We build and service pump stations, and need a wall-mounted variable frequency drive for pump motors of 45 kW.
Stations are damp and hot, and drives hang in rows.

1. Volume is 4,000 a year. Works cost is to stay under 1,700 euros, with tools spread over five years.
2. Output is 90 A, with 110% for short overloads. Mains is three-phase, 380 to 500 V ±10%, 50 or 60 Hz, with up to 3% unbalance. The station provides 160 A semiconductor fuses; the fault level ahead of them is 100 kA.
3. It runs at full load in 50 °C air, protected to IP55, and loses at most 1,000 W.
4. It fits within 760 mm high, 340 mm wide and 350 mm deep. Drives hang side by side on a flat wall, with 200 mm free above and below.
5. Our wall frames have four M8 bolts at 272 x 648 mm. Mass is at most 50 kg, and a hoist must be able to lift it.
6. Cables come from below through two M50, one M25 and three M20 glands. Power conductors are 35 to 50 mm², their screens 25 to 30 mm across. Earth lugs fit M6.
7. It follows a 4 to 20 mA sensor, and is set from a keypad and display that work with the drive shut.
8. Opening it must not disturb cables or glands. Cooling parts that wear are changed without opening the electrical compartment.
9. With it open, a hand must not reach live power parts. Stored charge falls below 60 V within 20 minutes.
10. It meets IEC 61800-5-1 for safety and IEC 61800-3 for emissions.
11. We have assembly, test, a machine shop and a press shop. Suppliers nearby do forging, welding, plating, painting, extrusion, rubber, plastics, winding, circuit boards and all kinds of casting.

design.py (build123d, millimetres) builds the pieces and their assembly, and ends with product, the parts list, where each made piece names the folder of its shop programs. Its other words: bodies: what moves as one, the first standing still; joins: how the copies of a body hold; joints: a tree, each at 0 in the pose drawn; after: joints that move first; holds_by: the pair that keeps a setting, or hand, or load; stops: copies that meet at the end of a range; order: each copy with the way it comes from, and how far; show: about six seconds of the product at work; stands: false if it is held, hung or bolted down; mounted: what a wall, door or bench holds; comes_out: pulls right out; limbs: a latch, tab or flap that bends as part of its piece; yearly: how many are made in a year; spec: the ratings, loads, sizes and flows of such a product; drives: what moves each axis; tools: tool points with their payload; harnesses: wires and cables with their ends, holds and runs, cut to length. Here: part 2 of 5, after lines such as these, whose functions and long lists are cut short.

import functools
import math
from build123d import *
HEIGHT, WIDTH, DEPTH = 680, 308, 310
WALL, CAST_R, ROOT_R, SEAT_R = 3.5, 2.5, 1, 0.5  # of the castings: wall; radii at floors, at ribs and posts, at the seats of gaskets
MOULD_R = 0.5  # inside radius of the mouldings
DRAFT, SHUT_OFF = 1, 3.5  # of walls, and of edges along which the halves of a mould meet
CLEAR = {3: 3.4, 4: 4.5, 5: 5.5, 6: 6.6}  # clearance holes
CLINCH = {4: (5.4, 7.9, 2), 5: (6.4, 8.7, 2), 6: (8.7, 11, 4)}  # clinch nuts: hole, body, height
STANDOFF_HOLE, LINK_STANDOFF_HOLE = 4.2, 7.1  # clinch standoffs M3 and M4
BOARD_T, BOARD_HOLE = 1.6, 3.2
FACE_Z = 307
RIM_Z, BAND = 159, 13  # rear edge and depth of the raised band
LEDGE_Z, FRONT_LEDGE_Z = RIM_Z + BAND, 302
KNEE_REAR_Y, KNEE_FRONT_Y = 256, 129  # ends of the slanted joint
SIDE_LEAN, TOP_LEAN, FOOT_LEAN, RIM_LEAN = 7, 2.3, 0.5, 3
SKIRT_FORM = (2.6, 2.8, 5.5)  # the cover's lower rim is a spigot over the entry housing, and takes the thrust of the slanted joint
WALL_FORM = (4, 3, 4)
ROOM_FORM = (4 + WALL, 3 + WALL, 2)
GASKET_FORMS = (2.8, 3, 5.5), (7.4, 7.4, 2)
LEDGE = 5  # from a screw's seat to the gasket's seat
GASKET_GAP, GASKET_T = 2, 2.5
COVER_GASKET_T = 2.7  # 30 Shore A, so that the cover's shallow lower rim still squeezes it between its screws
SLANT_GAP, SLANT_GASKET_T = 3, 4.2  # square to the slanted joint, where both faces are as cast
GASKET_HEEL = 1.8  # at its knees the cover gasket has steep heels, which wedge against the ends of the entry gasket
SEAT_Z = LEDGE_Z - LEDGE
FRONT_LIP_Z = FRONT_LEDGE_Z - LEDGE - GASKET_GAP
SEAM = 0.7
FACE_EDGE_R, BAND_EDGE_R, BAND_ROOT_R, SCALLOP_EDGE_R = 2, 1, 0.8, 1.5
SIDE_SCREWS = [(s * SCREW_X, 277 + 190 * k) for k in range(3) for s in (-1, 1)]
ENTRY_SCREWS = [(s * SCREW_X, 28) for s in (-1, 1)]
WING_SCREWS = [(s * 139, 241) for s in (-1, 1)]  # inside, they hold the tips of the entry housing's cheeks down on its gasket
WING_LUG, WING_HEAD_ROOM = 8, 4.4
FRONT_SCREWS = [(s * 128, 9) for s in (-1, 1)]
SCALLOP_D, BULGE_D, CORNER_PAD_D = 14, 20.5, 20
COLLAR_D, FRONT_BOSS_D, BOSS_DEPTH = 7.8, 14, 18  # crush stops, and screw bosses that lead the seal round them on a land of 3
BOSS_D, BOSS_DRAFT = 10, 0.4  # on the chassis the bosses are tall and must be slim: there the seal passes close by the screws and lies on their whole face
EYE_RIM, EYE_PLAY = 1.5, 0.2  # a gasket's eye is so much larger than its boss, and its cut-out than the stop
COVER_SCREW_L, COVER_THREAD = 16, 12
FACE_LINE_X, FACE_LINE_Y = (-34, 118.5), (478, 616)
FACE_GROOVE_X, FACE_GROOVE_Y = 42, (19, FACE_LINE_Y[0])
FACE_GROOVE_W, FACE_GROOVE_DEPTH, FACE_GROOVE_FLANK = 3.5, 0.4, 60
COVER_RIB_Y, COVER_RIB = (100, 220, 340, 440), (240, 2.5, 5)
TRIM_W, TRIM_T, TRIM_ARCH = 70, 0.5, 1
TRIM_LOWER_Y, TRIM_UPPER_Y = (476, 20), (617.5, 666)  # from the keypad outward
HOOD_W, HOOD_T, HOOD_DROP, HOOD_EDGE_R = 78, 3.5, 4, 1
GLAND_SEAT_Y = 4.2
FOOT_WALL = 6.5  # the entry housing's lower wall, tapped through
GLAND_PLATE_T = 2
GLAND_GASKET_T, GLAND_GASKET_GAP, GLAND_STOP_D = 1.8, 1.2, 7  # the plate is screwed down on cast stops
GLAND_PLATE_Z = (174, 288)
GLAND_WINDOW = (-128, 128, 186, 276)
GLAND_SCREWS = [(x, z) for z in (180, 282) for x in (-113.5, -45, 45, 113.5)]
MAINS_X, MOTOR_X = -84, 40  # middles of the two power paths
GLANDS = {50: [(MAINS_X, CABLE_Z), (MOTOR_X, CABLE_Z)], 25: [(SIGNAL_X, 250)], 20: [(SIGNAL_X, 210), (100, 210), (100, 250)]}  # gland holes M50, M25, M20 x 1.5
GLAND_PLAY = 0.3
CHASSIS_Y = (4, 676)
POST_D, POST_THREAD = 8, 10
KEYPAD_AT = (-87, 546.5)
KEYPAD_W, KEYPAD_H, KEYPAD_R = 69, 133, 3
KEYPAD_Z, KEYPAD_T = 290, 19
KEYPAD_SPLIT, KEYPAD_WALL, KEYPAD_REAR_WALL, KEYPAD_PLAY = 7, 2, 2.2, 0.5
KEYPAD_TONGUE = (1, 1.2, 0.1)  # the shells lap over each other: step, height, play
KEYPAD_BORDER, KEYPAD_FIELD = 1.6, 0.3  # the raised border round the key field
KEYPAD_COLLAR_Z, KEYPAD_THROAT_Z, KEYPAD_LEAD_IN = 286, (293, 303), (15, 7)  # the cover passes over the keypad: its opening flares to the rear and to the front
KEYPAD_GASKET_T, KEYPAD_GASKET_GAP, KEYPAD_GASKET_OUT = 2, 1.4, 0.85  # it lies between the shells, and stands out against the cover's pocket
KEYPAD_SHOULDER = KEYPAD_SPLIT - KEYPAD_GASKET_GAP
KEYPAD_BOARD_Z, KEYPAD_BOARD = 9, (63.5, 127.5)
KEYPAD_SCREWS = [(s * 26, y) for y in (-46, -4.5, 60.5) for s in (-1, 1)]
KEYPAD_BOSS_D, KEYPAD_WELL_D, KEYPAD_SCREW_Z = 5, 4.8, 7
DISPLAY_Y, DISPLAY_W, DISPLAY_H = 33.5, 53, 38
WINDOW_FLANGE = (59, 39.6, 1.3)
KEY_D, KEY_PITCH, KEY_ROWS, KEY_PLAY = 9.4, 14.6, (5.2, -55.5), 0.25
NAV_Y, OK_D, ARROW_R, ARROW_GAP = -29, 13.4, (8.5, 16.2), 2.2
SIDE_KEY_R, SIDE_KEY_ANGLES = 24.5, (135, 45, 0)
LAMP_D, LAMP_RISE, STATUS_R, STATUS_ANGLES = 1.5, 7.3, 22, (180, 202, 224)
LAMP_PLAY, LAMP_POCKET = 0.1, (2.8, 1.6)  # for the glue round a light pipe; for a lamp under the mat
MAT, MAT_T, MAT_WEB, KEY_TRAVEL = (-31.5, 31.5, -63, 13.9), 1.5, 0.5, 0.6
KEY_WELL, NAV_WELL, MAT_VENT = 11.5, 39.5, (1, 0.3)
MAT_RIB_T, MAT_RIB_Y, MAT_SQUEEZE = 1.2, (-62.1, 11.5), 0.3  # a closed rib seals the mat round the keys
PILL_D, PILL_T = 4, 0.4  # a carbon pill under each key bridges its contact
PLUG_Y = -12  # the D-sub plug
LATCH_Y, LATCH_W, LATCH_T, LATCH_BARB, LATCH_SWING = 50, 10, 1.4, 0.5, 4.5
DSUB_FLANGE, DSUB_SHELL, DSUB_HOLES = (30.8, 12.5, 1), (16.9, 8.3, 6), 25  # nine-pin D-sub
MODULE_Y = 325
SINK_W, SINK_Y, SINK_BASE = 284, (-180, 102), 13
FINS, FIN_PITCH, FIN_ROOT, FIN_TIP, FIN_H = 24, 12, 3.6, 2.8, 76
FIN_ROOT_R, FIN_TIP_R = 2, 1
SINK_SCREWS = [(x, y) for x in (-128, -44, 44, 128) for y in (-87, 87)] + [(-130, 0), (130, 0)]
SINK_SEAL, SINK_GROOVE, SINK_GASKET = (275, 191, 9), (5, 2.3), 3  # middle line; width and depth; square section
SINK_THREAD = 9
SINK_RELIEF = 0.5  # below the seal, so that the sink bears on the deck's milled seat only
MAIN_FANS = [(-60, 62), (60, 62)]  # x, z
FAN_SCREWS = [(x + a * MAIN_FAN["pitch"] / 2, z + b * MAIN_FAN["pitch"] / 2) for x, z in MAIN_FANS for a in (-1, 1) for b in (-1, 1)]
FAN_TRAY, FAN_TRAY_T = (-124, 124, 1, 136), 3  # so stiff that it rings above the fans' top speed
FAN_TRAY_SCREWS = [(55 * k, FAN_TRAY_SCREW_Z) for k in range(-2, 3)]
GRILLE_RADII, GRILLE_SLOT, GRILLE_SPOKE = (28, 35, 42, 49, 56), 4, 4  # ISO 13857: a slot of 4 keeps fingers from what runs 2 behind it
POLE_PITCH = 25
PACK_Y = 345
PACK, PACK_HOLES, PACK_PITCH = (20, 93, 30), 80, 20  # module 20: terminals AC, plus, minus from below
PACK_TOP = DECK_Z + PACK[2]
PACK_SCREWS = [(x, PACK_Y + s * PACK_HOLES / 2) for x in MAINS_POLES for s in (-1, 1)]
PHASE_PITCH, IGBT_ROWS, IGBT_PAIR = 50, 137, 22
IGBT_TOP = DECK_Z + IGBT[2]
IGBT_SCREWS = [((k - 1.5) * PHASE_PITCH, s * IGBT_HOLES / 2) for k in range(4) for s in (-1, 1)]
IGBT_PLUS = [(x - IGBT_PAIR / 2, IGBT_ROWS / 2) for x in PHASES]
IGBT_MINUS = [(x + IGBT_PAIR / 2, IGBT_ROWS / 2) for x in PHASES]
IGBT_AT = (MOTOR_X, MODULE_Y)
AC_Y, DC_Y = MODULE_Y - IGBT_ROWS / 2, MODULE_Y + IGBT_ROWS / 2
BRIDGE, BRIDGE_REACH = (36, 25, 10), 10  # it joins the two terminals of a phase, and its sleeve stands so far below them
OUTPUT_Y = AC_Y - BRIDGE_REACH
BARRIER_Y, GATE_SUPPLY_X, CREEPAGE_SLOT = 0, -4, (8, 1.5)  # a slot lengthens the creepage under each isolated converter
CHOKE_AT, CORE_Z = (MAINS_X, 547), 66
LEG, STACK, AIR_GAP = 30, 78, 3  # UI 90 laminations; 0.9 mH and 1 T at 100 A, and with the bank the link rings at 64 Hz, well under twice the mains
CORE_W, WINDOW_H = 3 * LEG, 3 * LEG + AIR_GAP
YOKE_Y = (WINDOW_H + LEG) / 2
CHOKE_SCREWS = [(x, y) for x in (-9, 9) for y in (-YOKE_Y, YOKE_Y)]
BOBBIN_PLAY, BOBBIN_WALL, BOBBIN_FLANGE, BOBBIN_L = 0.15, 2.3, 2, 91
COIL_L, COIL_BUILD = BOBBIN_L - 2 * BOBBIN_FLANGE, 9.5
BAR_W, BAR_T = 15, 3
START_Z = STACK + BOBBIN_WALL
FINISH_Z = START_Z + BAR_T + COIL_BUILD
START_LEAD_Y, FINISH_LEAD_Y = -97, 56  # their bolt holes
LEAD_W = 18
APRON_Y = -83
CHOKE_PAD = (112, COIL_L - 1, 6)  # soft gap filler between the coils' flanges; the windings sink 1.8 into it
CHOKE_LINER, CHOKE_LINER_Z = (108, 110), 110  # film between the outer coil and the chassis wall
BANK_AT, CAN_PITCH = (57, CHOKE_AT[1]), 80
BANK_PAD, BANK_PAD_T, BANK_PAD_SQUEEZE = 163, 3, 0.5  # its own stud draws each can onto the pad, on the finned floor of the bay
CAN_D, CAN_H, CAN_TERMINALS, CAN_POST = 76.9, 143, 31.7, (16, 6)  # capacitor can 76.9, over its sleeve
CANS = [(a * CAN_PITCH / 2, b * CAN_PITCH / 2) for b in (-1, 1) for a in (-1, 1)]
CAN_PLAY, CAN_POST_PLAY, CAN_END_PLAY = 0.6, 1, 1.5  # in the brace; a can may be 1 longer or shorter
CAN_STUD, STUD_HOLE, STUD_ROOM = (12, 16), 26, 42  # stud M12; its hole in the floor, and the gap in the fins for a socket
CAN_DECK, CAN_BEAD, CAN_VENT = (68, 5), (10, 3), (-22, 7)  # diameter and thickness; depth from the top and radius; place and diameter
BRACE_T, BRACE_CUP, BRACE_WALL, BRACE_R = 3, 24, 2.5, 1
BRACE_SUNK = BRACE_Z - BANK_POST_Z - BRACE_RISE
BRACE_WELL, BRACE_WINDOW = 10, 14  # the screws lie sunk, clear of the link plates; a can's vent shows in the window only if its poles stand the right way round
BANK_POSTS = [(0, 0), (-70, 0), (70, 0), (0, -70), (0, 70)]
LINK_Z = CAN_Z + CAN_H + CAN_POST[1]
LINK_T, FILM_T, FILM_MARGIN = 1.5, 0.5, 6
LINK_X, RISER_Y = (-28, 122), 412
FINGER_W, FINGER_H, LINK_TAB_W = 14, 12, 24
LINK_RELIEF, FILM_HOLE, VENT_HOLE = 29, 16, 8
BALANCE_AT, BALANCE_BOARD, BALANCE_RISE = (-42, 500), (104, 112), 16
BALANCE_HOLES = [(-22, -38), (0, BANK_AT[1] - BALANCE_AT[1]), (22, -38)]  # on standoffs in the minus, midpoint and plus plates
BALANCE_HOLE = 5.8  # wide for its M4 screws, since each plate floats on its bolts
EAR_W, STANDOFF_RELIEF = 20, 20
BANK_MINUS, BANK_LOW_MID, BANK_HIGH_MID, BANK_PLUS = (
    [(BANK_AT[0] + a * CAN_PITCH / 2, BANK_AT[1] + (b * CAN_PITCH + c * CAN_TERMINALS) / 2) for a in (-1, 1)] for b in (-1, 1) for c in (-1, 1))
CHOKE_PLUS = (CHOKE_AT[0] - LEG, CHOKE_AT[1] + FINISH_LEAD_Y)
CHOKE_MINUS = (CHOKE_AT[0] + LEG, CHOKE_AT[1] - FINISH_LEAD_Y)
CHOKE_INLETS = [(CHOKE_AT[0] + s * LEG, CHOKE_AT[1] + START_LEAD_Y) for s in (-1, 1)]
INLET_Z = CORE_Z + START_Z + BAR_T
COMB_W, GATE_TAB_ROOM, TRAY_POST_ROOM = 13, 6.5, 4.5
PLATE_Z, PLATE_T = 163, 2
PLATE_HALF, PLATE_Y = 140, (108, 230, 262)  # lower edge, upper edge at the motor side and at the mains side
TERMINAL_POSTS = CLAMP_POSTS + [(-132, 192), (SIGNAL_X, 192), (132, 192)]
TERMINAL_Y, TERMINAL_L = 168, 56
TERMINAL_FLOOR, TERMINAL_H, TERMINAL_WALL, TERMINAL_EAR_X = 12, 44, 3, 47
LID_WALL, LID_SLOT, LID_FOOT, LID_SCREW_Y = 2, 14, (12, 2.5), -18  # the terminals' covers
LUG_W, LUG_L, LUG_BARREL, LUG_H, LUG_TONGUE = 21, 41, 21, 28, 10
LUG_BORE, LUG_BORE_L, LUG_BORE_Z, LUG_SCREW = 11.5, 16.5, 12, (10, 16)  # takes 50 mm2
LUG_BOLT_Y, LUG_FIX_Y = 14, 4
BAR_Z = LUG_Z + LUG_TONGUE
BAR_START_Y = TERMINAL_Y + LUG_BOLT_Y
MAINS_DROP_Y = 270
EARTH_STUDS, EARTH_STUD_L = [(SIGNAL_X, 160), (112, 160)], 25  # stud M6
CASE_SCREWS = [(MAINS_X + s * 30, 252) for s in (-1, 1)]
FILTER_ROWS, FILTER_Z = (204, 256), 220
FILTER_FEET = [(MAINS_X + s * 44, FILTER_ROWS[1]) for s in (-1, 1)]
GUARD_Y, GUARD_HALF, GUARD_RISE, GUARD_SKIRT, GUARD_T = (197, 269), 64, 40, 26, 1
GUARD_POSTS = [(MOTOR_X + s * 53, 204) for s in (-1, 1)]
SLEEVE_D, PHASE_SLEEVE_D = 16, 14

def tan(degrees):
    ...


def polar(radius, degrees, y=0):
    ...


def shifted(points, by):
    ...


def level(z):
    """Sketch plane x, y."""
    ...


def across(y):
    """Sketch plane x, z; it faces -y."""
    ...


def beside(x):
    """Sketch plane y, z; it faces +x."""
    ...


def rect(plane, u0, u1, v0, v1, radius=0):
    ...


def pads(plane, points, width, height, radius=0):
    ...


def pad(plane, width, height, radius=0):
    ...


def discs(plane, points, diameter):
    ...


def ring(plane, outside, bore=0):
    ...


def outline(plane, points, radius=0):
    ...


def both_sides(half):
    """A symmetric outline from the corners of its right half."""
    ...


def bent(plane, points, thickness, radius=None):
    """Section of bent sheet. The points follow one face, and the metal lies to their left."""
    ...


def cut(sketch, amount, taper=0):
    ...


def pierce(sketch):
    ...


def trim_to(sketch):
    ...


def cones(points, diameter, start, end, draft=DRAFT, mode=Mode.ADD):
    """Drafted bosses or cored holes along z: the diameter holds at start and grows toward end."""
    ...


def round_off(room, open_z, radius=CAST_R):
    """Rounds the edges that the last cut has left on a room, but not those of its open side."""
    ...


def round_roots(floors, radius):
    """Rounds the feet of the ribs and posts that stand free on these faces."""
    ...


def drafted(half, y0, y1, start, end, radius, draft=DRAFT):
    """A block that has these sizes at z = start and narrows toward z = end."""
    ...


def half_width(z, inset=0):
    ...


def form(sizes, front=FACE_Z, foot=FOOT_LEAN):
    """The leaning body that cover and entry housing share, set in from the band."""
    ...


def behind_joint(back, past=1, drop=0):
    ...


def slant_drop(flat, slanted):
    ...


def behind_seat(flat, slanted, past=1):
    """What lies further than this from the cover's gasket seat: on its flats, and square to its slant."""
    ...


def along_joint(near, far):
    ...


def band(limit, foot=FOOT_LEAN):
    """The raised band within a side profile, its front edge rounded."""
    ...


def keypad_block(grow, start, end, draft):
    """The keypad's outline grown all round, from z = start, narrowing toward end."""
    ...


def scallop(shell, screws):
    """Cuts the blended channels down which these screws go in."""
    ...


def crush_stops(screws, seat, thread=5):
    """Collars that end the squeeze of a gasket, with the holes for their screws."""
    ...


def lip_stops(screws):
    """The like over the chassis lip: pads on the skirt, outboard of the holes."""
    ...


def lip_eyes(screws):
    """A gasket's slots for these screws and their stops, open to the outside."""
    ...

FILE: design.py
def make_cover():
    inside = FACE_Z - WALL
    eave = KEYPAD_H / 2 + KEYPAD_PLAY
    with BuildPart() as shell:
        add(form(WALL_FORM))
        scallop(shell, SIDE_SCREWS)
        fillet(shell.faces().sort_by(Axis.Z)[-1].edges(), FACE_EDGE_R)
        notch = drafted(SCALLOP_D, -SCALLOP_D, SCALLOP_D, FRONT_LEDGE_Z - LEDGE, DEPTH, SCALLOP_D / 2 - 1, -3 * DRAFT)
        with Locations(*[(x + math.copysign(SCALLOP_D / 2 + 1, x), y - SCALLOP_D / 2 - 1) for x, y in FRONT_SCREWS]):
            add(notch, mode=Mode.SUBTRACT)
        pierce(behind_joint(LEDGE / 2))
        add(band(along_joint(0, BAND)))
        fillet(shell.edges(Select.NEW), BAND_ROOT_R)
    with BuildPart() as skirt_room:
        add(form(SKIRT_FORM))
        trim_to(behind_joint(LEDGE))
        fillet(skirt_room.edges(Select.NEW), SEAT_R)
    with BuildPart() as room:
        add(form(ROOM_FORM, inside))
        cones(SIDE_SCREWS, BULGE_D, RIM_Z - 1, inside, mode=Mode.SUBTRACT)
        round_off(room, RIM_Z - 1, ROOT_R)
        cones(FRONT_SCREWS, CORNER_PAD_D, FRONT_LIP_Z, inside + 1, 3 * DRAFT, Mode.SUBTRACT)
        fillet([edge for edge in room.edges(Select.NEW) if edge.bounding_box().size.Z > 1], 2 * ROOT_R)
        fillet(room.faces().sort_by(Axis.Z)[-1].edges(), 1.5)
        collar = keypad_block(KEYPAD_PLAY + WALL, inside, KEYPAD_COLLAR_Z, 1.5 * DRAFT)
        with Locations(KEYPAD_AT):
            add(collar, mode=Mode.SUBTRACT)
        for y in COVER_RIB_Y:
            add(drafted(COVER_RIB[0] / 2, y, y + COVER_RIB[1], inside, inside - COVER_RIB[2], 0, 4 * DRAFT), mode=Mode.SUBTRACT)
        round_roots(room.faces().sort_by(Axis.Z)[-1:], ROOT_R)
    with BuildPart() as hood:  # sheds drips to both sides of the keypad
        add(drafted(HOOD_W / 2, 0, eave + HOOD_T, FACE_Z, DEPTH, HOOD_T + KEYPAD_R, 5 * DRAFT))
        fillet(hood.edges().group_by(Axis.Z)[-1], HOOD_EDGE_R)
        pierce(outline(beside(0), [(-1, FACE_Z), (eave - HOOD_DROP, FACE_Z), (eave - HOOD_DROP + 1, DEPTH), (-1, DEPTH)]))
    with BuildPart() as pocket:
        (rear, front), (flare, mouth) = KEYPAD_THROAT_Z, KEYPAD_LEAD_IN
        waist = KEYPAD_PLAY - (front - rear) * tan(DRAFT)
        rows = [(KEYPAD_COLLAR_Z, waist + (rear - KEYPAD_COLLAR_Z) * tan(flare)), (rear, waist), (front, KEYPAD_PLAY), (DEPTH, KEYPAD_PLAY + (DEPTH - front) * tan(mouth))]
        loft([pad(level(z), KEYPAD_W + 2 * gap, KEYPAD_H + 2 * gap, KEYPAD_R + gap) for z, gap in rows], ruled=True)
    with BuildPart() as cover:
        add(shell.part)
        add([skirt_room.part, room.part], mode=Mode.SUBTRACT)
        with Locations(KEYPAD_AT):
            add(hood.part)
            round_roots(cover.faces().sort_by(SortBy.AREA)[-1:], SEAT_R)
            add(pocket.part, mode=Mode.SUBTRACT)
        for y in FACE_LINE_Y:
            cut(rect(level(FACE_Z), *FACE_LINE_X, y - FACE_GROOVE_W / 2, y + FACE_GROOVE_W / 2), -FACE_GROOVE_DEPTH, FACE_GROOVE_FLANK)
        cut(rect(level(FACE_Z), FACE_GROOVE_X - FACE_GROOVE_W / 2, FACE_GROOVE_X + FACE_GROOVE_W / 2, *FACE_GROOVE_Y), -FACE_GROOVE_DEPTH, FACE_GROOVE_FLANK)
        lip_stops(SIDE_SCREWS)
        crush_stops(FRONT_SCREWS, FRONT_LEDGE_Z - LEDGE)
    return cover.part


def foot_wall(z):
    """The thickness of the entry housing's lower wall, which has draft inside."""
    return FOOT_WALL - (FRONT_LIP_Z - z) * tan(FOOT_LEAN)


def wing_blocks(top):
    """The blocks from which the lugs inside the tips of the cheeks are cut; they widen toward the front."""
    x, y = WING_SCREWS[1]
    with BuildPart() as blocks:
        with Locations(*[(s * (x + WING_LUG / 2), y) for s in (-1, 1)]):
            add(drafted(WING_LUG, -WING_LUG / 2, WING_LUG / 2, SEAT_Z, top, 2, -SHUT_OFF))
        add(form((ROOM_FORM[0] - WALL / 2, *ROOM_FORM[1:])), mode=Mode.INTERSECT)
    return blocks.part


def make_entry_housing():
    edge, tip, blunt = behind_seat(GASKET_GAP, SLANT_GAP), KNEE_REAR_Y - GASKET_GAP, 5
    with BuildPart() as shell:
        add(form(WALL_FORM))
        scallop(shell, ENTRY_SCREWS)
        pierce(rect(beside(0), 0, HEIGHT, 0, SEAT_Z))
        add(band(rect(beside(0), -1, HEIGHT + 1, RIM_Z, LEDGE_Z), RIM_LEAN))
        pierce(rect(beside(0), 0, GLAND_SEAT_Y, LEDGE_Z, DEPTH))  # the gland plate's square seat
        round_roots([face for face in shell.faces().filter_by(Axis.Z) if abs(face.center().Z - LEDGE_Z) < 0.01], BAND_ROOT_R)
    with BuildPart() as skirt_room:
        add(form(SKIRT_FORM, SEAT_Z, RIM_LEAN))
        fillet(skirt_room.edges().group_by(Axis.Z)[-1], SEAT_R)
    with BuildPart() as lap:  # where the cover's band lies over the wall
        extrude(along_joint(0, BAND + SEAM), WIDTH, both=True)
        add(form(WALL_FORM), mode=Mode.SUBTRACT)
    with BuildPart() as room:
        add(form((*ROOM_FORM[:2], 0)))
        pierce(outline(beside(0), [(0, 0), *((GLAND_SEAT_Y + foot_wall(z), z) for z in (0, DEPTH)), (0, DEPTH)]))
        fillet(room.edges(Select.NEW).filter_by(Axis.X, reverse=True), CAST_R)
        cones(ENTRY_SCREWS, BULGE_D, RIM_Z - 1, FACE_Z, mode=Mode.SUBTRACT)
        round_off(room, RIM_Z - 1, ROOT_R)
        cones(FRONT_SCREWS, FRONT_BOSS_D, FRONT_LIP_Z, FRONT_LIP_Z - BOSS_DEPTH, -2 * DRAFT, Mode.SUBTRACT)
    with BuildPart() as lugs:
        add(wing_blocks(LEDGE_Z + BAND))
        add(drafted(WING_SCREWS[1][0] + WING_HEAD_ROOM, 0, HEIGHT, LEDGE_Z, DEPTH, 0, -1.5 * DRAFT), mode=Mode.SUBTRACT)
        trim_to(edge)
    with BuildPart() as housing:
        add(shell.part)
        trim_to(edge)
        add([skirt_room.part, lap.part, room.part], mode=Mode.SUBTRACT)
        pierce(outline(beside(0), [(tip, RIM_Z - 1), (tip - blunt, LEDGE_Z), (HEIGHT, LEDGE_Z), (HEIGHT, RIM_Z - 1)]))
        lip_stops(ENTRY_SCREWS)
        add(lugs.part)
        crush_stops(WING_SCREWS, SEAT_Z, 4)
        cut(discs(level(FRONT_LIP_Z), FRONT_SCREWS, 5), -COVER_THREAD)
        cut(rect(across(GLAND_SEAT_Y), *GLAND_WINDOW, 6), -FOOT_WALL, 3 * DRAFT)
        extrude(discs(across(GLAND_SEAT_Y), GLAND_SCREWS, GLAND_STOP_D), GLAND_GASKET_GAP, taper=3 * DRAFT)
        cut(discs(across(GLAND_SEAT_Y - GLAND_GASKET_GAP), GLAND_SCREWS, 4), -FOOT_WALL - GLAND_GASKET_GAP)
    return housing.part


def heel_y():
    return KNEE_REAR_Y - slant_drop(COVER_GASKET_T, SLANT_GASKET_T) - GASKET_HEEL


def make_cover_gasket():
    (outer, inner), sole = GASKET_FORMS, SEAT_Z - COVER_GASKET_T
    heel = outline(beside(0), [(heel_y() - 1.5, SEAT_Z + COVER_GASKET_T), (heel_y(), sole), (KNEE_REAR_Y, sole)])
    with BuildPart() as eye:
        add(form(inner))
        cut(discs(level(0), SIDE_SCREWS, BOSS_D + EYE_RIM), DEPTH)
        cut(discs(level(0), FRONT_SCREWS, FRONT_BOSS_D + EYE_RIM), DEPTH)
    with BuildPart() as gasket:
        add(form(outer))
        add(eye.part, mode=Mode.SUBTRACT)
        trim_to(behind_joint(LEDGE))
        pierce(behind_seat(COVER_GASKET_T, SLANT_GASKET_T) - heel)
        pierce(discs(level(0), FRONT_SCREWS, COLLAR_D + EYE_PLAY))
        pierce(lip_eyes(SIDE_SCREWS))
    return gasket.part


def make_entry_gasket():
    (side, end, radius), (inner, _, _) = GASKET_FORMS
    outside, inside = half_width(SEAT_Z, side), half_width(SEAT_Z, inner)
    with BuildPart() as gasket:
        with BuildSketch():
            add(rect(Plane.XY, -outside, outside, end + 0.7, HEIGHT, radius))
            with BuildSketch(mode=Mode.SUBTRACT):
                add(rect(Plane.XY, -inside, inside, CHASSIS_Y[0] + WALL + 1, HEIGHT, WALL))
                add(discs(Plane.XY, ENTRY_SCREWS, BOSS_D + EYE_RIM), mode=Mode.SUBTRACT)
            add(rect(Plane.XY, -WIDTH, WIDTH, heel_y(), HEIGHT), mode=Mode.SUBTRACT)
            add(lip_eyes(ENTRY_SCREWS), mode=Mode.SUBTRACT)
        extrude(amount=GASKET_T)
    return gasket.part


def gland_outline():
    return outline(level(0), both_sides([(half_width(z, WALL_FORM[0] + 0.5), z) for z in GLAND_PLATE_Z]), 2)


def make_gland_plate():
    with BuildPart() as plate:
        extrude(gland_outline(), GLAND_PLATE_T)
        pierce(discs(level(0), GLAND_SCREWS, CLEAR[4]))
        for thread, points in GLANDS.items():
            pierce(discs(level(0), points, thread + GLAND_PLAY))
    return plate.part


def make_gland_gasket():
    with BuildPart() as gasket:
        extrude(gland_outline(), GLAND_GASKET_T)
        pierce(discs(level(0), GLAND_SCREWS, GLAND_STOP_D))
        pierce(rect(level(0), *GLAND_WINDOW, 6))
    return gasket.part


def trim_strip(span):
    """Square at the keypad, arched at its far end."""
    half, end = TRIM_W / 2, span[1] - span[0]
    with BuildPart() as strip:
        with BuildSketch() as plan:
            with BuildLine():
                Polyline((-half, end), (-half, 0), (half, 0), (half, end))
                ThreePointArc((half, end), (0, end + math.copysign(TRIM_ARCH, end)), (-half, end))
            make_face()
            fillet(plan.vertices(), 0.5)
        extrude(amount=TRIM_T, dir=(0, 0, 1))
    return strip.part


def make_upper_trim():
    return trim_strip(TRIM_UPPER_Y)


def make_lower_trim():
    return trim_strip(TRIM_LOWER_Y)


# ================================================================ Keypad

ROW_KEYS = [((k - 1.5) * KEY_PITCH, y) for y in KEY_ROWS for k in range(4)]
ROUND_KEYS = ROW_KEYS + [polar(SIDE_KEY_R, a, NAV_Y) for a in SIDE_KEY_ANGLES]
KEY_CENTRES = [*ROUND_KEYS, (0, NAV_Y), *(polar(sum(ARROW_R) / 2, 90 * k, NAV_Y) for k in range(4))]
LAMPS = [(x, y + LAMP_RISE) for x, y in ROW_KEYS[:7]] + [polar(STATUS_R, a, NAV_Y) for a in STATUS_ANGLES]
KEYPAD_BOARD_TOP = KEYPAD_BOARD_Z + BOARD_T
KEYPAD_CEILING = KEYPAD_T - KEYPAD_FIELD - KEYPAD_WALL


def keys(plane, grow=0):
    """The sixteen keys, each grown all round."""
    with BuildSketch(plane) as sketch:
        with Locations((0, NAV_Y)):
            Circle(ARROW_R[1] + grow)
            Circle(ARROW_R[0] - grow, mode=Mode.SUBTRACT)
            for angle in (45, -45):
                Rectangle(KEYPAD_W, ARROW_GAP - 2 * grow, rotation=angle, mode=Mode.SUBTRACT)
        fillet([v for v in sketch.vertices() if abs(v.Y - NAV_Y) > 1], max(0.8 + grow, 0.3))
        with Locations((0, NAV_Y)):
            Circle(OK_D / 2 + grow)
        with Locations(*ROUND_KEYS):
            Circle(KEY_D / 2 + grow)
    return sketch.sketch


def mat_rib():
    (low, high), half, crest = MAT_RIB_Y, MAT_RIB_T / 2, KEYPAD_BOARD_TOP + MAT_T - MAT_SQUEEZE
    with BuildPart() as rib:
        add(drafted(MAT[1], low - half, high + half, KEYPAD_CEILING, crest, 1 + MAT_RIB_T))
        add(drafted(MAT[1] - MAT_RIB_T, low + half, high - half, KEYPAD_CEILING, crest, 1, -DRAFT), mode=Mode.SUBTRACT)
    return rib.part


def make_keypad_front():
    thick, high, play = KEYPAD_TONGUE
    with BuildPart() as room:
        add(keypad_block(-KEYPAD_WALL, KEYPAD_SPLIT, KEYPAD_CEILING, DRAFT))
        cones(KEYPAD_SCREWS, KEYPAD_BOSS_D, KEYPAD_BOARD_TOP, KEYPAD_CEILING, mode=Mode.SUBTRACT)
        add(mat_rib(), mode=Mode.SUBTRACT)
        fillet(room.edges().group_by(Axis.Z)[-1], 0.8 * MOULD_R)
        add(keypad_block(thick + play - KEYPAD_WALL, KEYPAD_SPLIT, KEYPAD_SPLIT + high + 3 * play, DRAFT))
        fillet(room.faces().filter_by(Axis.Z).sort_by(Axis.Z)[1].outer_wire().edges(), MOULD_R)
    with BuildPart() as shell:
        add(keypad_block(0, KEYPAD_SPLIT, KEYPAD_T, DRAFT))
        fillet(shell.faces().sort_by(Axis.Z)[-1].edges(), 0.8)
        cut(pad(level(KEYPAD_T), KEYPAD_W - 2 * KEYPAD_BORDER, KEYPAD_H - 2 * KEYPAD_BORDER, 1.5), -KEYPAD_FIELD, 50)
        add(room.part, mode=Mode.SUBTRACT)
        cones(KEYPAD_SCREWS, 1.6, KEYPAD_CEILING + 0.5, KEYPAD_BOARD_TOP, 0.6 * DRAFT, Mode.SUBTRACT)
        pierce(keys(level(0), KEY_PLAY))
        pierce(discs(level(0), LAMPS, LAMP_D + LAMP_PLAY))
        pierce(pads(level(0), [(0, DISPLAY_Y)], DISPLAY_W + 0.2, DISPLAY_H + 0.2, 0.6))
    return shell.part


def make_keypad_rear():
    (thick, high, _), boss = KEYPAD_TONGUE, KEYPAD_WELL_D + 2.8
    props = [drafted(MAT[1] - 2, y - MAT_RIB_T / 2, y + MAT_RIB_T / 2, KEYPAD_BOARD_Z, KEYPAD_WALL, 0, -0.6 * DRAFT) for y in MAT_RIB_Y]  # they back the board under the mat's seal
    with BuildPart() as wells:
        cones(KEYPAD_SCREWS, KEYPAD_WELL_D, KEYPAD_SCREW_Z, 0)
        fillet(wells.edges().group_by(Axis.Z)[-1], MOULD_R / 2)
    with BuildPart() as room:
        add(keypad_block(-KEYPAD_REAR_WALL, KEYPAD_SPLIT + high, KEYPAD_WALL, DRAFT))
        reach = boss / 2 + 0.3
        tie = drafted(reach, -reach, 3 * reach, KEYPAD_WALL, KEYPAD_BOARD_Z, reach - 0.2)  # joins the upper bosses to the wall
        with Locations(*KEYPAD_SCREWS[-2:]):
            add(tie, mode=Mode.SUBTRACT)
        fillet([edge for edge in room.edges(Select.NEW) if edge.bounding_box().size.Z > 1], 2 * MOULD_R)
        cones(KEYPAD_SCREWS[:-2], boss, KEYPAD_BOARD_Z, KEYPAD_WALL, mode=Mode.SUBTRACT)
        add(props, mode=Mode.SUBTRACT)
        fillet(room.edges().group_by(Axis.Z)[0], MOULD_R)
    with BuildPart() as shell:
        add(keypad_block(0, KEYPAD_SHOULDER, 0, DRAFT))
        add(keypad_block(thick - KEYPAD_WALL, KEYPAD_SHOULDER, KEYPAD_SPLIT + high, DRAFT))
        round_roots(shell.faces(), MOULD_R / 5)
        add(room.part, mode=Mode.SUBTRACT)
        add(props)
        cones(KEYPAD_SCREWS, KEYPAD_BOSS_D, KEYPAD_BOARD_Z, KEYPAD_SPLIT + high, 55)
        add(wells.part, mode=Mode.SUBTRACT)
        pierce(discs(level(0), KEYPAD_SCREWS, 2.5))
        pierce(pads(level(0), [(0, PLUG_Y)], DSUB_FLANGE[0] + 2, DSUB_FLANGE[1] + 1, 1))
        pierce(pads(level(0), [(0, s * (LATCH_Y - 1.5)) for s in (-1, 1)], LATCH_W + 1, 3.2, MOULD_R))
    return shell.part


def make_display_window():
    with BuildPart() as window:
        extrude(pad(level(0), *WINDOW_FLANGE[:2], 1), -WINDOW_FLANGE[2])
        extrude(pad(level(0), DISPLAY_W, DISPLAY_H, 0.5), KEYPAD_WALL, taper=DRAFT)
    return window.part


def make_key_mat():
    with BuildPart() as mat:
        extrude(rect(level(0), *MAT, 1), MAT_T)
        cut(pads(level(0), ROUND_KEYS, KEY_WELL, KEY_WELL, 1.5), MAT_T - MAT_WEB)  # a thin web round each key yields and returns it
        cut(discs(level(0), [(0, NAV_Y)], NAV_WELL), MAT_T - MAT_WEB)
        extrude(discs(level(0), [polar(ARROW_R[1], 45 + 90 * k, NAV_Y) for k in range(4)], 1.5), MAT_T - MAT_WEB)
        extrude(discs(level(KEY_TRAVEL), KEY_CENTRES, PILL_D), PILL_T)
        extrude(keys(level(MAT_T)), DEPTH - KEYPAD_Z - KEYPAD_BOARD_TOP - MAT_T)
        fillet(mat.edges().group_by(Axis.Z)[-1], 0.6)
        cut(pads(level(0), [(0, y) for y in KEY_ROWS], 3 * KEY_PITCH, MAT_VENT[0]), MAT_VENT[1])  # the air under a key escapes to the others
        cut(rect(level(0), -MAT_VENT[0] / 2, MAT_VENT[0] / 2, *KEY_ROWS), MAT_VENT[1])
        cut(pads(level(0), LAMPS, *LAMP_POCKET, 0.4), MAT_T - MAT_WEB)  # the lamps shine through a skin
        pierce(discs(level(0), KEYPAD_SCREWS, KEYPAD_BOSS_D - 0.5))  # stretched tight over the bosses
    return mat.part


def make_keypad_gasket():
    """It seals sideways, so that it does not push the keypad off its latches."""
    out, inset = KEYPAD_GASKET_OUT, KEYPAD_WALL - KEYPAD_TONGUE[0]
    with BuildPart() as gasket:
        extrude(pad(level(0), KEYPAD_W + 2 * out, KEYPAD_H + 2 * out, KEYPAD_R + out), KEYPAD_GASKET_T)
        pierce(pad(level(0), KEYPAD_W - 2 * inset, KEYPAD_H - 2 * inset, KEYPAD_R - inset))
    return gasket.part


def make_keypad_board():
    return bare_board(KEYPAD_BOARD, KEYPAD_SCREWS, 2.4)


def bare_board(size, holes, diameter=BOARD_HOLE, slots=()):
    with BuildPart() as board:
        extrude(pad(level(0), *size, 1), BOARD_T)
        pierce(discs(level(0), holes, diameter))
        if slots:
            pierce(pads(level(0), slots, *CREEPAGE_SLOT, 0.6))
    return board.part


# ================================================================ Heat sink and fan tray

def seal_ring(plane, width):
    w, h, r = SINK_SEAL
    with BuildSketch(plane) as sketch:
        RectangleRounded(w + width, h + width, r + width / 2)
        RectangleRounded(w - width, h - width, r - width / 2, mode=Mode.SUBTRACT)
    return sketch.sketch


def sink_section(plane):
    corners = [(SINK_W / 2, -SINK_BASE), (SINK_W / 2, 0), (-SINK_W / 2, 0), (-SINK_W / 2, -SINK_BASE)]
    for k in range(FINS):
        x, tip = (k - (FINS - 1) / 2) * FIN_PITCH, -SINK_BASE - FIN_H
        corners += [(x - FIN_ROOT / 2, -SINK_BASE), (x - FIN_TIP / 2, tip), (x + FIN_TIP / 2, tip), (x + FIN_ROOT / 2, -SINK_BASE)]
    with BuildSketch(plane) as profile:
        add(outline(Plane.XY, corners))
        fillet(profile.vertices().group_by(Axis.Y)[1].sort_by(Axis.X)[1:-1], FIN_ROOT_R)
        fillet(profile.vertices().group_by(Axis.Y)[0], FIN_TIP_R)
    return profile.sketch


def sink_taps():
    """M5 for the deck, for sink 20 under the rectifier packs and for sink 17 under the transistor module."""
    return SINK_SCREWS + shifted(PACK_SCREWS, (0, -MODULE_Y)) + shifted(IGBT_SCREWS, (MOTOR_X, 0))


def make_heat_sink():
    with BuildPart() as sink:
        extrude(sink_section(across(SINK_Y[1])), SINK_Y[1] - SINK_Y[0])
        cut(rect(level(0), -SINK_W, SINK_W, SINK_Y[0], -SINK_Y[1]), -SINK_RELIEF)
        cut(seal_ring(level(0), SINK_GROOVE[0]), -SINK_GROOVE[1])
        cut(discs(level(0), sink_taps(), 5), -SINK_THREAD)
    return sink.part


def make_sink_gasket():
    with BuildPart() as gasket:
        extrude(seal_ring(level(0), SINK_GASKET), SINK_GASKET)
    return gasket.part


def grille(centres, radii, slot, spoke):
    """Ring slots between six spokes."""
    with BuildSketch() as slots:
        with Locations(*centres):
            for r in radii[::-1]:
                Circle(r + slot / 2)
                Circle(r - slot / 2, mode=Mode.SUBTRACT)
            for angle in (0, 60, 120):
                Rectangle(2 * radii[-1] + slot + 2, spoke, rotation=angle, mode=Mode.SUBTRACT)
    return slots.sketch


def make_fan_tray():
    with BuildPart() as tray:
        extrude(rect(level(0), *FAN_TRAY, 3), FAN_TRAY_T)
        pierce(grille(MAIN_FANS, GRILLE_RADII, GRILLE_SLOT, GRILLE_SPOKE))
        pierce(discs(level(0), FAN_SCREWS, CLEAR[5]))
        pierce(discs(level(0), FAN_TRAY_SCREWS, CLEAR[4]))
    return tray.part


# ================================================================ Link choke

def make_choke_core():
    with BuildPart() as core:
        extrude(rect(level(0), -CORE_W / 2, CORE_W / 2, -YOKE_Y - LEG / 2, WINDOW_H / 2 - AIR_GAP), STACK)
        pierce(pad(level(0), LEG, WINDOW_H))
        pierce(discs(level(0), CHOKE_SCREWS, CLEAR[6]))
    return core.part


def make_choke_yoke():
    with BuildPart() as yoke:
        extrude(pad(level(0), CORE_W, LEG), STACK)
        pierce(discs(level(0), shifted(CHOKE_SCREWS, (0, -YOKE_Y)), CLEAR[6]))
    return yoke.part


def make_gap_spacer():
    with BuildPart() as spacer:
        extrude(pad(level(0), LEG, STACK), AIR_GAP)
    return spacer.part


def round_leg(plane, grow, front, radius):
    """The section of a core leg, grown all round, and by more toward the front."""
    return rect(plane, -LEG / 2 - grow, LEG / 2 + grow, -grow, STACK + grow + front, radius)


def coil_flange(plane):
    return round_leg(plane, BOBBIN_WALL + COIL_BUILD + 0.5, BAR_T - 1, COIL_BUILD)


def make_coil_cheek():
    """It closes the bobbin once the winding is on."""
    with BuildPart() as cheek:
        extrude(coil_flange(level(0)), BOBBIN_FLANGE)
        pierce(round_leg(level(0), BOBBIN_WALL + BOBBIN_PLAY, 0, BOBBIN_WALL))
    return cheek.part


def make_bobbin():
    with BuildPart() as bore:
        add(drafted(LEG / 2 + BOBBIN_PLAY, -BOBBIN_PLAY, STACK + BOBBIN_PLAY, 0, -APRON_Y, MOULD_R, -DRAFT / 2))
        mirror(about=Plane.XY)
    with BuildPart() as bobbin:
        extrude(coil_flange(across(0)), BOBBIN_L / 2)
        extrude(pad(beside(0), COIL_L, DEPTH), LEG, both=True, taper=-DRAFT, mode=Mode.SUBTRACT)
        extrude(round_leg(across(0), BOBBIN_WALL, 0, BOBBIN_WALL), BOBBIN_L / 2, both=True)
        fillet([edge for edge in bobbin.edges(Select.NEW) if edge.center().Y > 1 - BOBBIN_L / 2], MOULD_R)
        extrude(section(bobbin.part, Plane.YZ, mode=Mode.PRIVATE), LEG, both=True, taper=DRAFT / 2, mode=Mode.INTERSECT)
        extrude(rect(beside(0), APRON_Y, 0, STACK, START_Z), LEG / 2, both=True, taper=DRAFT / 2)  # keeps the start lead off the core
        add(bore.part, rotation=(90, 0, 0), mode=Mode.SUBTRACT)
        pierce(rect(across(0), -LEAD_W / 2 - 0.5, LEAD_W / 2 + 0.5, START_Z, DEPTH))  # the start lead leaves here
    return bobbin.part


def make_choke_winding():
    with BuildPart() as coil:
        extrude(round_leg(across(0), BOBBIN_WALL + COIL_BUILD, BAR_T, BOBBIN_WALL + COIL_BUILD), COIL_L / 2, both=True)
        pierce(round_leg(across(0), BOBBIN_WALL + BOBBIN_PLAY, BAR_T - BOBBIN_PLAY, BOBBIN_WALL))
        chamfer(coil.edges(Select.NEW), MOULD_R)
    return coil.part


def make_start_lead():
    with BuildPart() as lead:
        extrude(rect(level(0), -LEAD_W / 2, LEAD_W / 2, START_LEAD_Y - 10, COIL_L / 2 - 3, 1.5), BAR_T)
        pierce(discs(level(0), [(0, START_LEAD_Y)], CLINCH[6][0]))
    return lead.part


def make_finish_lead():
    rise = LINK_Z - BAR_T - CORE_Z - FINISH_Z
    knee = FINISH_LEAD_Y - 20
    with BuildPart() as lead:
        extrude(bent(beside(0), [(3 - COIL_L / 2, 0), (knee, 0), (knee, rise), (FINISH_LEAD_Y + 10, rise)], BAR_T), LEAD_W / 2, both=True)
        pierce(discs(level(0), [(0, FINISH_LEAD_Y)], CLINCH[6][0]))
    return lead.part


def make_choke_pad():
    with BuildPart() as gap_pad:
        extrude(pad(level(0), *CHOKE_PAD[:2], 3), CHOKE_PAD[2])
    return gap_pad.part


def make_choke_liner():
    with BuildPart() as liner:
        extrude(pad(level(0), *CHOKE_LINER, 3), FILM_T)
    return liner.part


# ================================================================ Capacitor bank and link

def cupped_plate():
    """A plate with a cup for each can. The cups are open toward each other."""
    side = CAN_PITCH + CAN_D + 2 * BRACE_WALL + 4
    with BuildPart() as plate:
        extrude(pad(level(0), side, side, side / 2 - CAN_PITCH / 2), -BRACE_T, taper=DRAFT)
        cones(CANS, CAN_D + 2 * BRACE_WALL + CAN_PLAY, BRACE_CUP, 0)
        cones(CANS, CAN_D + CAN_PLAY, 0, BRACE_CUP, DRAFT, Mode.SUBTRACT)
        gap = drafted(18, -8, 8, 0, BRACE_CUP, 0, -DRAFT)
        with PolarLocations(CAN_PITCH / 2, 4):
            add(gap, mode=Mode.SUBTRACT)
        round_roots(plate.faces(), BRACE_R)
    return plate.part

def make_capacitor_pad():
    with BuildPart() as gap_pad:
        extrude(pad(level(0), BANK_PAD, BANK_PAD, CAN_D / 2), BANK_PAD_T)
        pierce(discs(level(0), BANK_POSTS, POST_D + 3))
        pierce(discs(level(0), CANS, CAN_STUD[0] + CAN_PLAY))
    return gap_pad.part


def make_capacitor_brace():
    """It steadies the free ends of the cans, clear of their rims, and turns their terminals into line with the link plates."""
    with BuildPart() as wells:
        cones(BANK_POSTS, BRACE_WELL, BRACE_SUNK - BRACE_T, -BRACE_T)
        fillet(wells.edges().group_by(Axis.Z)[-1], MOULD_R)
    with BuildPart() as brace:
        add(cupped_plate())
        cones(BANK_POSTS, BRACE_WELL + 3.5, BRACE_SUNK, 0)
        fillet([e for e in brace.edges().filter_by(GeomType.CIRCLE).filter_by_position(Axis.Z, -0.1, 0.1) if BRACE_WELL / 2 < e.radius < BRACE_WELL], MOULD_R)
        add(wells.part, mode=Mode.SUBTRACT)
        pierce(discs(level(0), BANK_POSTS, CLEAR[4]))
        pierce(discs(level(0), [post for can in CANS for post in shifted(CAN_POSTS, can)], CAN_POST[0] + CAN_POST_PLAY))
        pierce(discs(level(0), shifted(CANS, (CAN_VENT[0], 0)), BRACE_WINDOW))
    return brace.part


def link_section(layer, end_y, thickness, start_y=DC_Y - FINGER_W / 2):
    """From the module's terminals up and over the cans; layer is the distance from the minus plate's inner face."""
    riser, top = RISER_Y + 2 * LINK_T + FILM_T - layer, LINK_Z + layer
    foot = [(start_y, IGBT_TOP), (riser, IGBT_TOP)] if start_y else [(riser, IGBT_TOP + 2 * LINK_T + 0.5)]
    return bent(beside(0), shifted([*foot, (riser, top), (end_y, top)], (-DC_Y, -IGBT_TOP)), thickness, LINK_T)


def on_link(points):
    """The link plates have their origin on the row of the module's DC terminals."""
    return shifted(points, (0, -DC_Y))


CAN_VENTS = shifted(CANS, (BANK_AT[0] + CAN_VENT[0], BANK_AT[1]))
BALANCE_POSTS = MINUS_POST, MID_POST, PLUS_POST = shifted(BALANCE_HOLES, BALANCE_AT)


def link_plate(layer, fingers, tab, bolts, reliefs, post):
    """The lower plate's tab reaches on to its standoff, and it has a hole under the head of the upper plate's."""
    left, right = LINK_X
    tab_x, tab_y = (tab[0] - LEAD_W / 2, tab[1] - LINK_TAB_W / 2) if layer else (post[0] - EAR_W / 2, post[1] - EAR_W)
    end = tab[1] + LINK_TAB_W / 2
    edges = [left - 1, *(MOTOR_X + x + s * FINGER_W / 2 for x, _ in fingers for s in (-1, 1)), right + 1]
    with BuildPart() as plate:
        extrude(link_section(layer, end, LINK_T), WIDTH, both=True)
        trim_to(outline(level(0), on_link([(left, MODULE_Y), (right, MODULE_Y), (right, end), (tab_x, end), (tab_x, tab_y), (left, tab_y)]), 4))
        pierce(discs(level(0), on_link([post]), LINK_STANDOFF_HOLE))
        for a, b in zip(edges[::2], edges[1::2]):
            pierce(rect(across(0), a, b, -1, FINGER_H))
        pierce(discs(level(0), on_link([*shifted(fingers, IGBT_AT), tab, *bolts]), CLEAR[6] + 0.4))
        if layer:
            pierce(discs(level(0), on_link(reliefs), LINK_RELIEF))
            pierce(discs(level(0), on_link(CAN_VENTS), VENT_HOLE + 2 * FILM_MARGIN))  # the cans' safety vents blow out through these
        else:
            pierce(discs(level(0), on_link([PLUS_POST]), STANDOFF_RELIEF))
    return plate.part


def make_minus_plate():
    return link_plate(0, IGBT_MINUS, CHOKE_MINUS, BANK_MINUS, [], MINUS_POST)


def make_plus_plate():
    return link_plate(LINK_T + FILM_T, IGBT_PLUS, CHOKE_PLUS, BANK_PLUS, BANK_MINUS + BANK_LOW_MID + BANK_HIGH_MID, PLUS_POST)


def make_midpoint_plate():
    post, *bolts = shifted([MID_POST, *BANK_LOW_MID, *BANK_HIGH_MID], (-BANK_AT[0], -BANK_AT[1]))
    half, end, ear = (CAN_PITCH + LINK_TAB_W) / 2, (CAN_PITCH - CAN_TERMINALS + LINK_TAB_W) / 2, EAR_W / 2
    upper = [(half, end), (-half, end), (-half, ear), (post[0] - ear, ear)]
    with BuildPart() as plate:
        extrude(outline(level(0), upper + [(x, -y) for x, y in upper[::-1]], 4), LINK_T)
        pierce(discs(level(0), [post], LINK_STANDOFF_HOLE))
        pierce(discs(level(0), bolts, CLEAR[6] + 0.4))
    return plate.part


def make_balancing_board():
    return bare_board(BALANCE_BOARD, BALANCE_HOLES, BALANCE_HOLE)


def make_link_film():
    with BuildPart() as film:
        extrude(link_section(LINK_T, CHOKE_PLUS[1] - SLEEVE_D / 2 - 2, FILM_T, None), WIDTH, both=True)
        trim_to(rect(level(0), LINK_X[0] - FILM_MARGIN, LINK_X[1] + FILM_MARGIN, 0, HEIGHT))
        pierce(discs(level(0), on_link(BANK_MINUS + BANK_LOW_MID + BANK_HIGH_MID), FILM_HOLE))
        pierce(discs(level(0), on_link(CAN_VENTS), VENT_HOLE))
    return film.part


def tube(outside, bore, length):
    with BuildPart() as piece:
        extrude(ring(level(0), outside, bore), length)
    return piece.part


def make_link_spacer():
    return tube(SLEEVE_D, CLEAR[6], LINK_T + FILM_T)


def make_rectifier_sleeve():
    return tube(12, CLEAR[5], INLET_Z - PACK_TOP)


BRIDGE_HOLES, BRIDGE_TAP = [(s * IGBT_PAIR / 2, BRIDGE_REACH / 2) for s in (-1, 1)], (0, -BRIDGE_REACH / 2)


def make_phase_bridge():
    with BuildPart() as bridge:
        extrude(pad(level(0), *BRIDGE[:2]), BRIDGE[2])
        pierce(discs(level(0), BRIDGE_HOLES, CLEAR[6]))
        pierce(discs(level(0), [BRIDGE_TAP], 6))
    return bridge.part


def make_phase_sleeve():
    return tube(PHASE_SLEEVE_D, CLEAR[6], BAR_Z - IGBT_TOP - BRIDGE[2])


def rectifier_bar_plan(side, reach, aside):
    """A comb across the three packs, with a leg to the choke on one side. The lower bar's leg stands out from the gate tabs, the upper one's in from a post."""
    near, far, neck = LEG - BAR_W / 2 + aside, LEG + BAR_W / 2 + aside, reach - 9
    outer = [(far, neck + aside), (far - aside, neck), (far - aside, reach + 9)] if aside < 0 else [(far, reach + 9)]
    inner = [(near - aside, reach + 9), (near - aside, neck), (near, neck - aside)] if aside > 0 else [(near, reach + 9)]
    corners = [(-POLE_PITCH - 8, -COMB_W / 2), (far, -COMB_W / 2), *outer, *inner, (near, COMB_W / 2), (-POLE_PITCH - 8, COMB_W / 2)]
    with BuildSketch() as plan:
        add(outline(Plane.XY, [(side * x, y) for x, y in corners], 2))
        add(discs(Plane.XY, [(k * POLE_PITCH, 0) for k in (-1, 0, 1)], CLEAR[5] + 0.3), mode=Mode.SUBTRACT)
        add(discs(Plane.XY, [(side * LEG, reach)], CLEAR[6] + 0.4), mode=Mode.SUBTRACT)
    return plan.sketch


def make_rectifier_plus_bar():
    with BuildPart() as bar:
        extrude(rectifier_bar_plan(-1, CHOKE_INLETS[0][1] - PACK_Y, -TRAY_POST_ROOM), BAR_T)
    return bar.part


def make_rectifier_minus_bar():
    reach, rise, knee = CHOKE_INLETS[1][1] - PACK_Y - PACK_PITCH, INLET_Z - PACK_TOP, 16
    with BuildPart() as bar:
        extrude(bent(beside(0), [(-COMB_W, 0), (knee, 0), (knee, rise), (reach + BAR_W, rise)], BAR_T), CORE_W, both=True)
        trim_to(rectifier_bar_plan(1, reach, GATE_TAB_ROOM))
    return bar.part


# ================================================================ Terminals, filter and sensors

def make_mains_bar():
    drop, knee, end = PACK_TOP - BAR_Z, MAINS_DROP_Y - BAR_START_Y, PACK_Y - PACK_PITCH - BAR_START_Y
    with BuildPart() as bar:
        extrude(bent(beside(0), [(-9, 0), (knee, 0), (knee, drop), (end + COMB_W / 2, drop)], BAR_T), BAR_W / 2, both=True)
        pierce(ring(level(0), CLEAR[6] + 0.4))
        pierce(discs(level(0), [(0, end)], CLEAR[5] + 0.3))
        pierce(discs(level(0), [(0, y - BAR_START_Y) for y in FILTER_ROWS], 3))
    return bar.part


def motor_bar(jog):
    reach, half = OUTPUT_Y - BAR_START_Y, BAR_W / 2
    start, mitre = 24, half * tan(22.5)
    right = [(half, start - mitre), (half + jog, start + jog - mitre)] if jog else []
    left = [(jog - half, start + jog + mitre), (-half, start + mitre)] if jog else []
    with BuildPart() as bar:
        extrude(outline(level(0), [(-half, -9), (half, -9), *right, (jog + half, reach + 9), (jog - half, reach + 9), *left], 2), BAR_T)
        pierce(discs(level(0), [(0, 0), (jog, reach)], CLEAR[6] + 0.4))
    return bar.part


def make_middle_motor_bar():
    return motor_bar(0)


def make_outer_motor_bar():
    return motor_bar(PHASE_PITCH - POLE_PITCH)


TERMINAL_SCREWS = [(x + s * TERMINAL_EAR_X, TERMINAL_Y) for x in (MAINS_X, MOTOR_X) for s in (-1, 1)]
LID_SCREWS = shifted(TERMINAL_SCREWS, (0, LID_SCREW_Y))
TERMINAL_NUTS = TERMINAL_SCREWS + LID_SCREWS + FILTER_FEET + CASE_SCREWS + GUARD_POSTS


def make_bar_guard():
    """It keeps hands and relay cables off the motor bars."""
    low, high = GUARD_Y
    with BuildPart() as guard:
        extrude(bent(across(high), both_sides([(-GUARD_HALF, -GUARD_SKIRT), (-GUARD_HALF, 0)]), GUARD_T, 2 * GUARD_T), high - low)
        pierce(discs(level(0), shifted(GUARD_POSTS, (-MOTOR_X, 0)), CLEAR[4]))
    return guard.part


def make_terminal_plate():
    low, motor, mains = PLATE_Y
    step = FILTER_FEET[1][0] + 10
    with BuildPart() as plate:
        extrude(outline(level(0), [(-PLATE_HALF, low), (PLATE_HALF, low), (PLATE_HALF, motor), (step, motor), (step, mains + 2), (-PLATE_HALF, mains + 2)], 3), PLATE_T)
        pierce(discs(level(0), TERMINAL_POSTS, CLEAR[4]))
        pierce(discs(level(0), TERMINAL_NUTS, CLINCH[4][0]))
        pierce(discs(level(0), EARTH_STUDS, 6))
        pierce(pads(level(0), WING_SCREWS[:1], POST_D + 3, POST_D + 3, 3))
    return plate.part


def make_terminal_base():
    half, end = 1.5 * POLE_PITCH + TERMINAL_WALL / 2, TERMINAL_L / 2
    with BuildPart() as cell:
        add(drafted(LUG_W / 2 + MOULD_R, -end - 1, end + 1, TERMINAL_FLOOR, TERMINAL_H, 0, -DRAFT))
        fillet(cell.edges().filter_by(Axis.Y).group_by(Axis.Z)[0], MOULD_R)
    with BuildPart() as hollow:
        add(drafted((POLE_PITCH - TERMINAL_WALL) / 2, TERMINAL_WALL - end, end - TERMINAL_WALL, 0, TERMINAL_FLOOR - TERMINAL_WALL, 1.5))
        fillet(hollow.edges().group_by(Axis.Z)[-1], 2 * MOULD_R)
    with BuildPart() as base:
        add(drafted(half + 0.5, -end, end, 0, TERMINAL_H, 1, DRAFT / 2))
        extrude(pad(level(0), 2 * TERMINAL_EAR_X + 12, 16, 4), TERMINAL_WALL, taper=DRAFT)
        round_off(base, 0, 3 * MOULD_R)
        with GridLocations(POLE_PITCH, 0, 3, 1):
            add([cell.part, hollow.part], mode=Mode.SUBTRACT)
        pierce(discs(level(0), [(k * POLE_PITCH, LUG_FIX_Y) for k in (-1, 0, 1)] + [(-TERMINAL_EAR_X, 0), (TERMINAL_EAR_X, 0)], CLEAR[4]))
    return base.part


def lug_section():
    mouth, back = -LUG_L / 2, LUG_BARREL - LUG_L / 2
    return [(mouth, 0), (-mouth, 0), (-mouth, LUG_TONGUE), (back, LUG_TONGUE), (back, LUG_H), (mouth, LUG_H)]


LUG_SCREW_Y = (LUG_BARREL - LUG_L) / 2
TURRETS = [(k * POLE_PITCH, LUG_SCREW_Y) for k in (-1, 0, 1)]


def make_terminal_lug():
    with BuildPart() as lug:
        extrude(outline(beside(0), lug_section()), LUG_W / 2, both=True)
        drill = [(0, 0), (0, LUG_BORE / 2), (LUG_BORE_L, LUG_BORE / 2), (LUG_BORE_L + LUG_BORE / 2 / tan(59), 0)]
        revolve(outline(beside(0), shifted(drill, (-LUG_L / 2, LUG_BORE_Z))), Axis((0, 0, LUG_BORE_Z), (0, 1, 0)), mode=Mode.SUBTRACT)
        cut(discs(level(LUG_BORE_Z), [(0, LUG_SCREW_Y)], LUG_SCREW[0]), LUG_H)
        pierce(discs(level(0), [(0, LUG_BOLT_Y)], 6))
        pierce(discs(level(0), [(0, LUG_FIX_Y)], 4))
    return lug.part
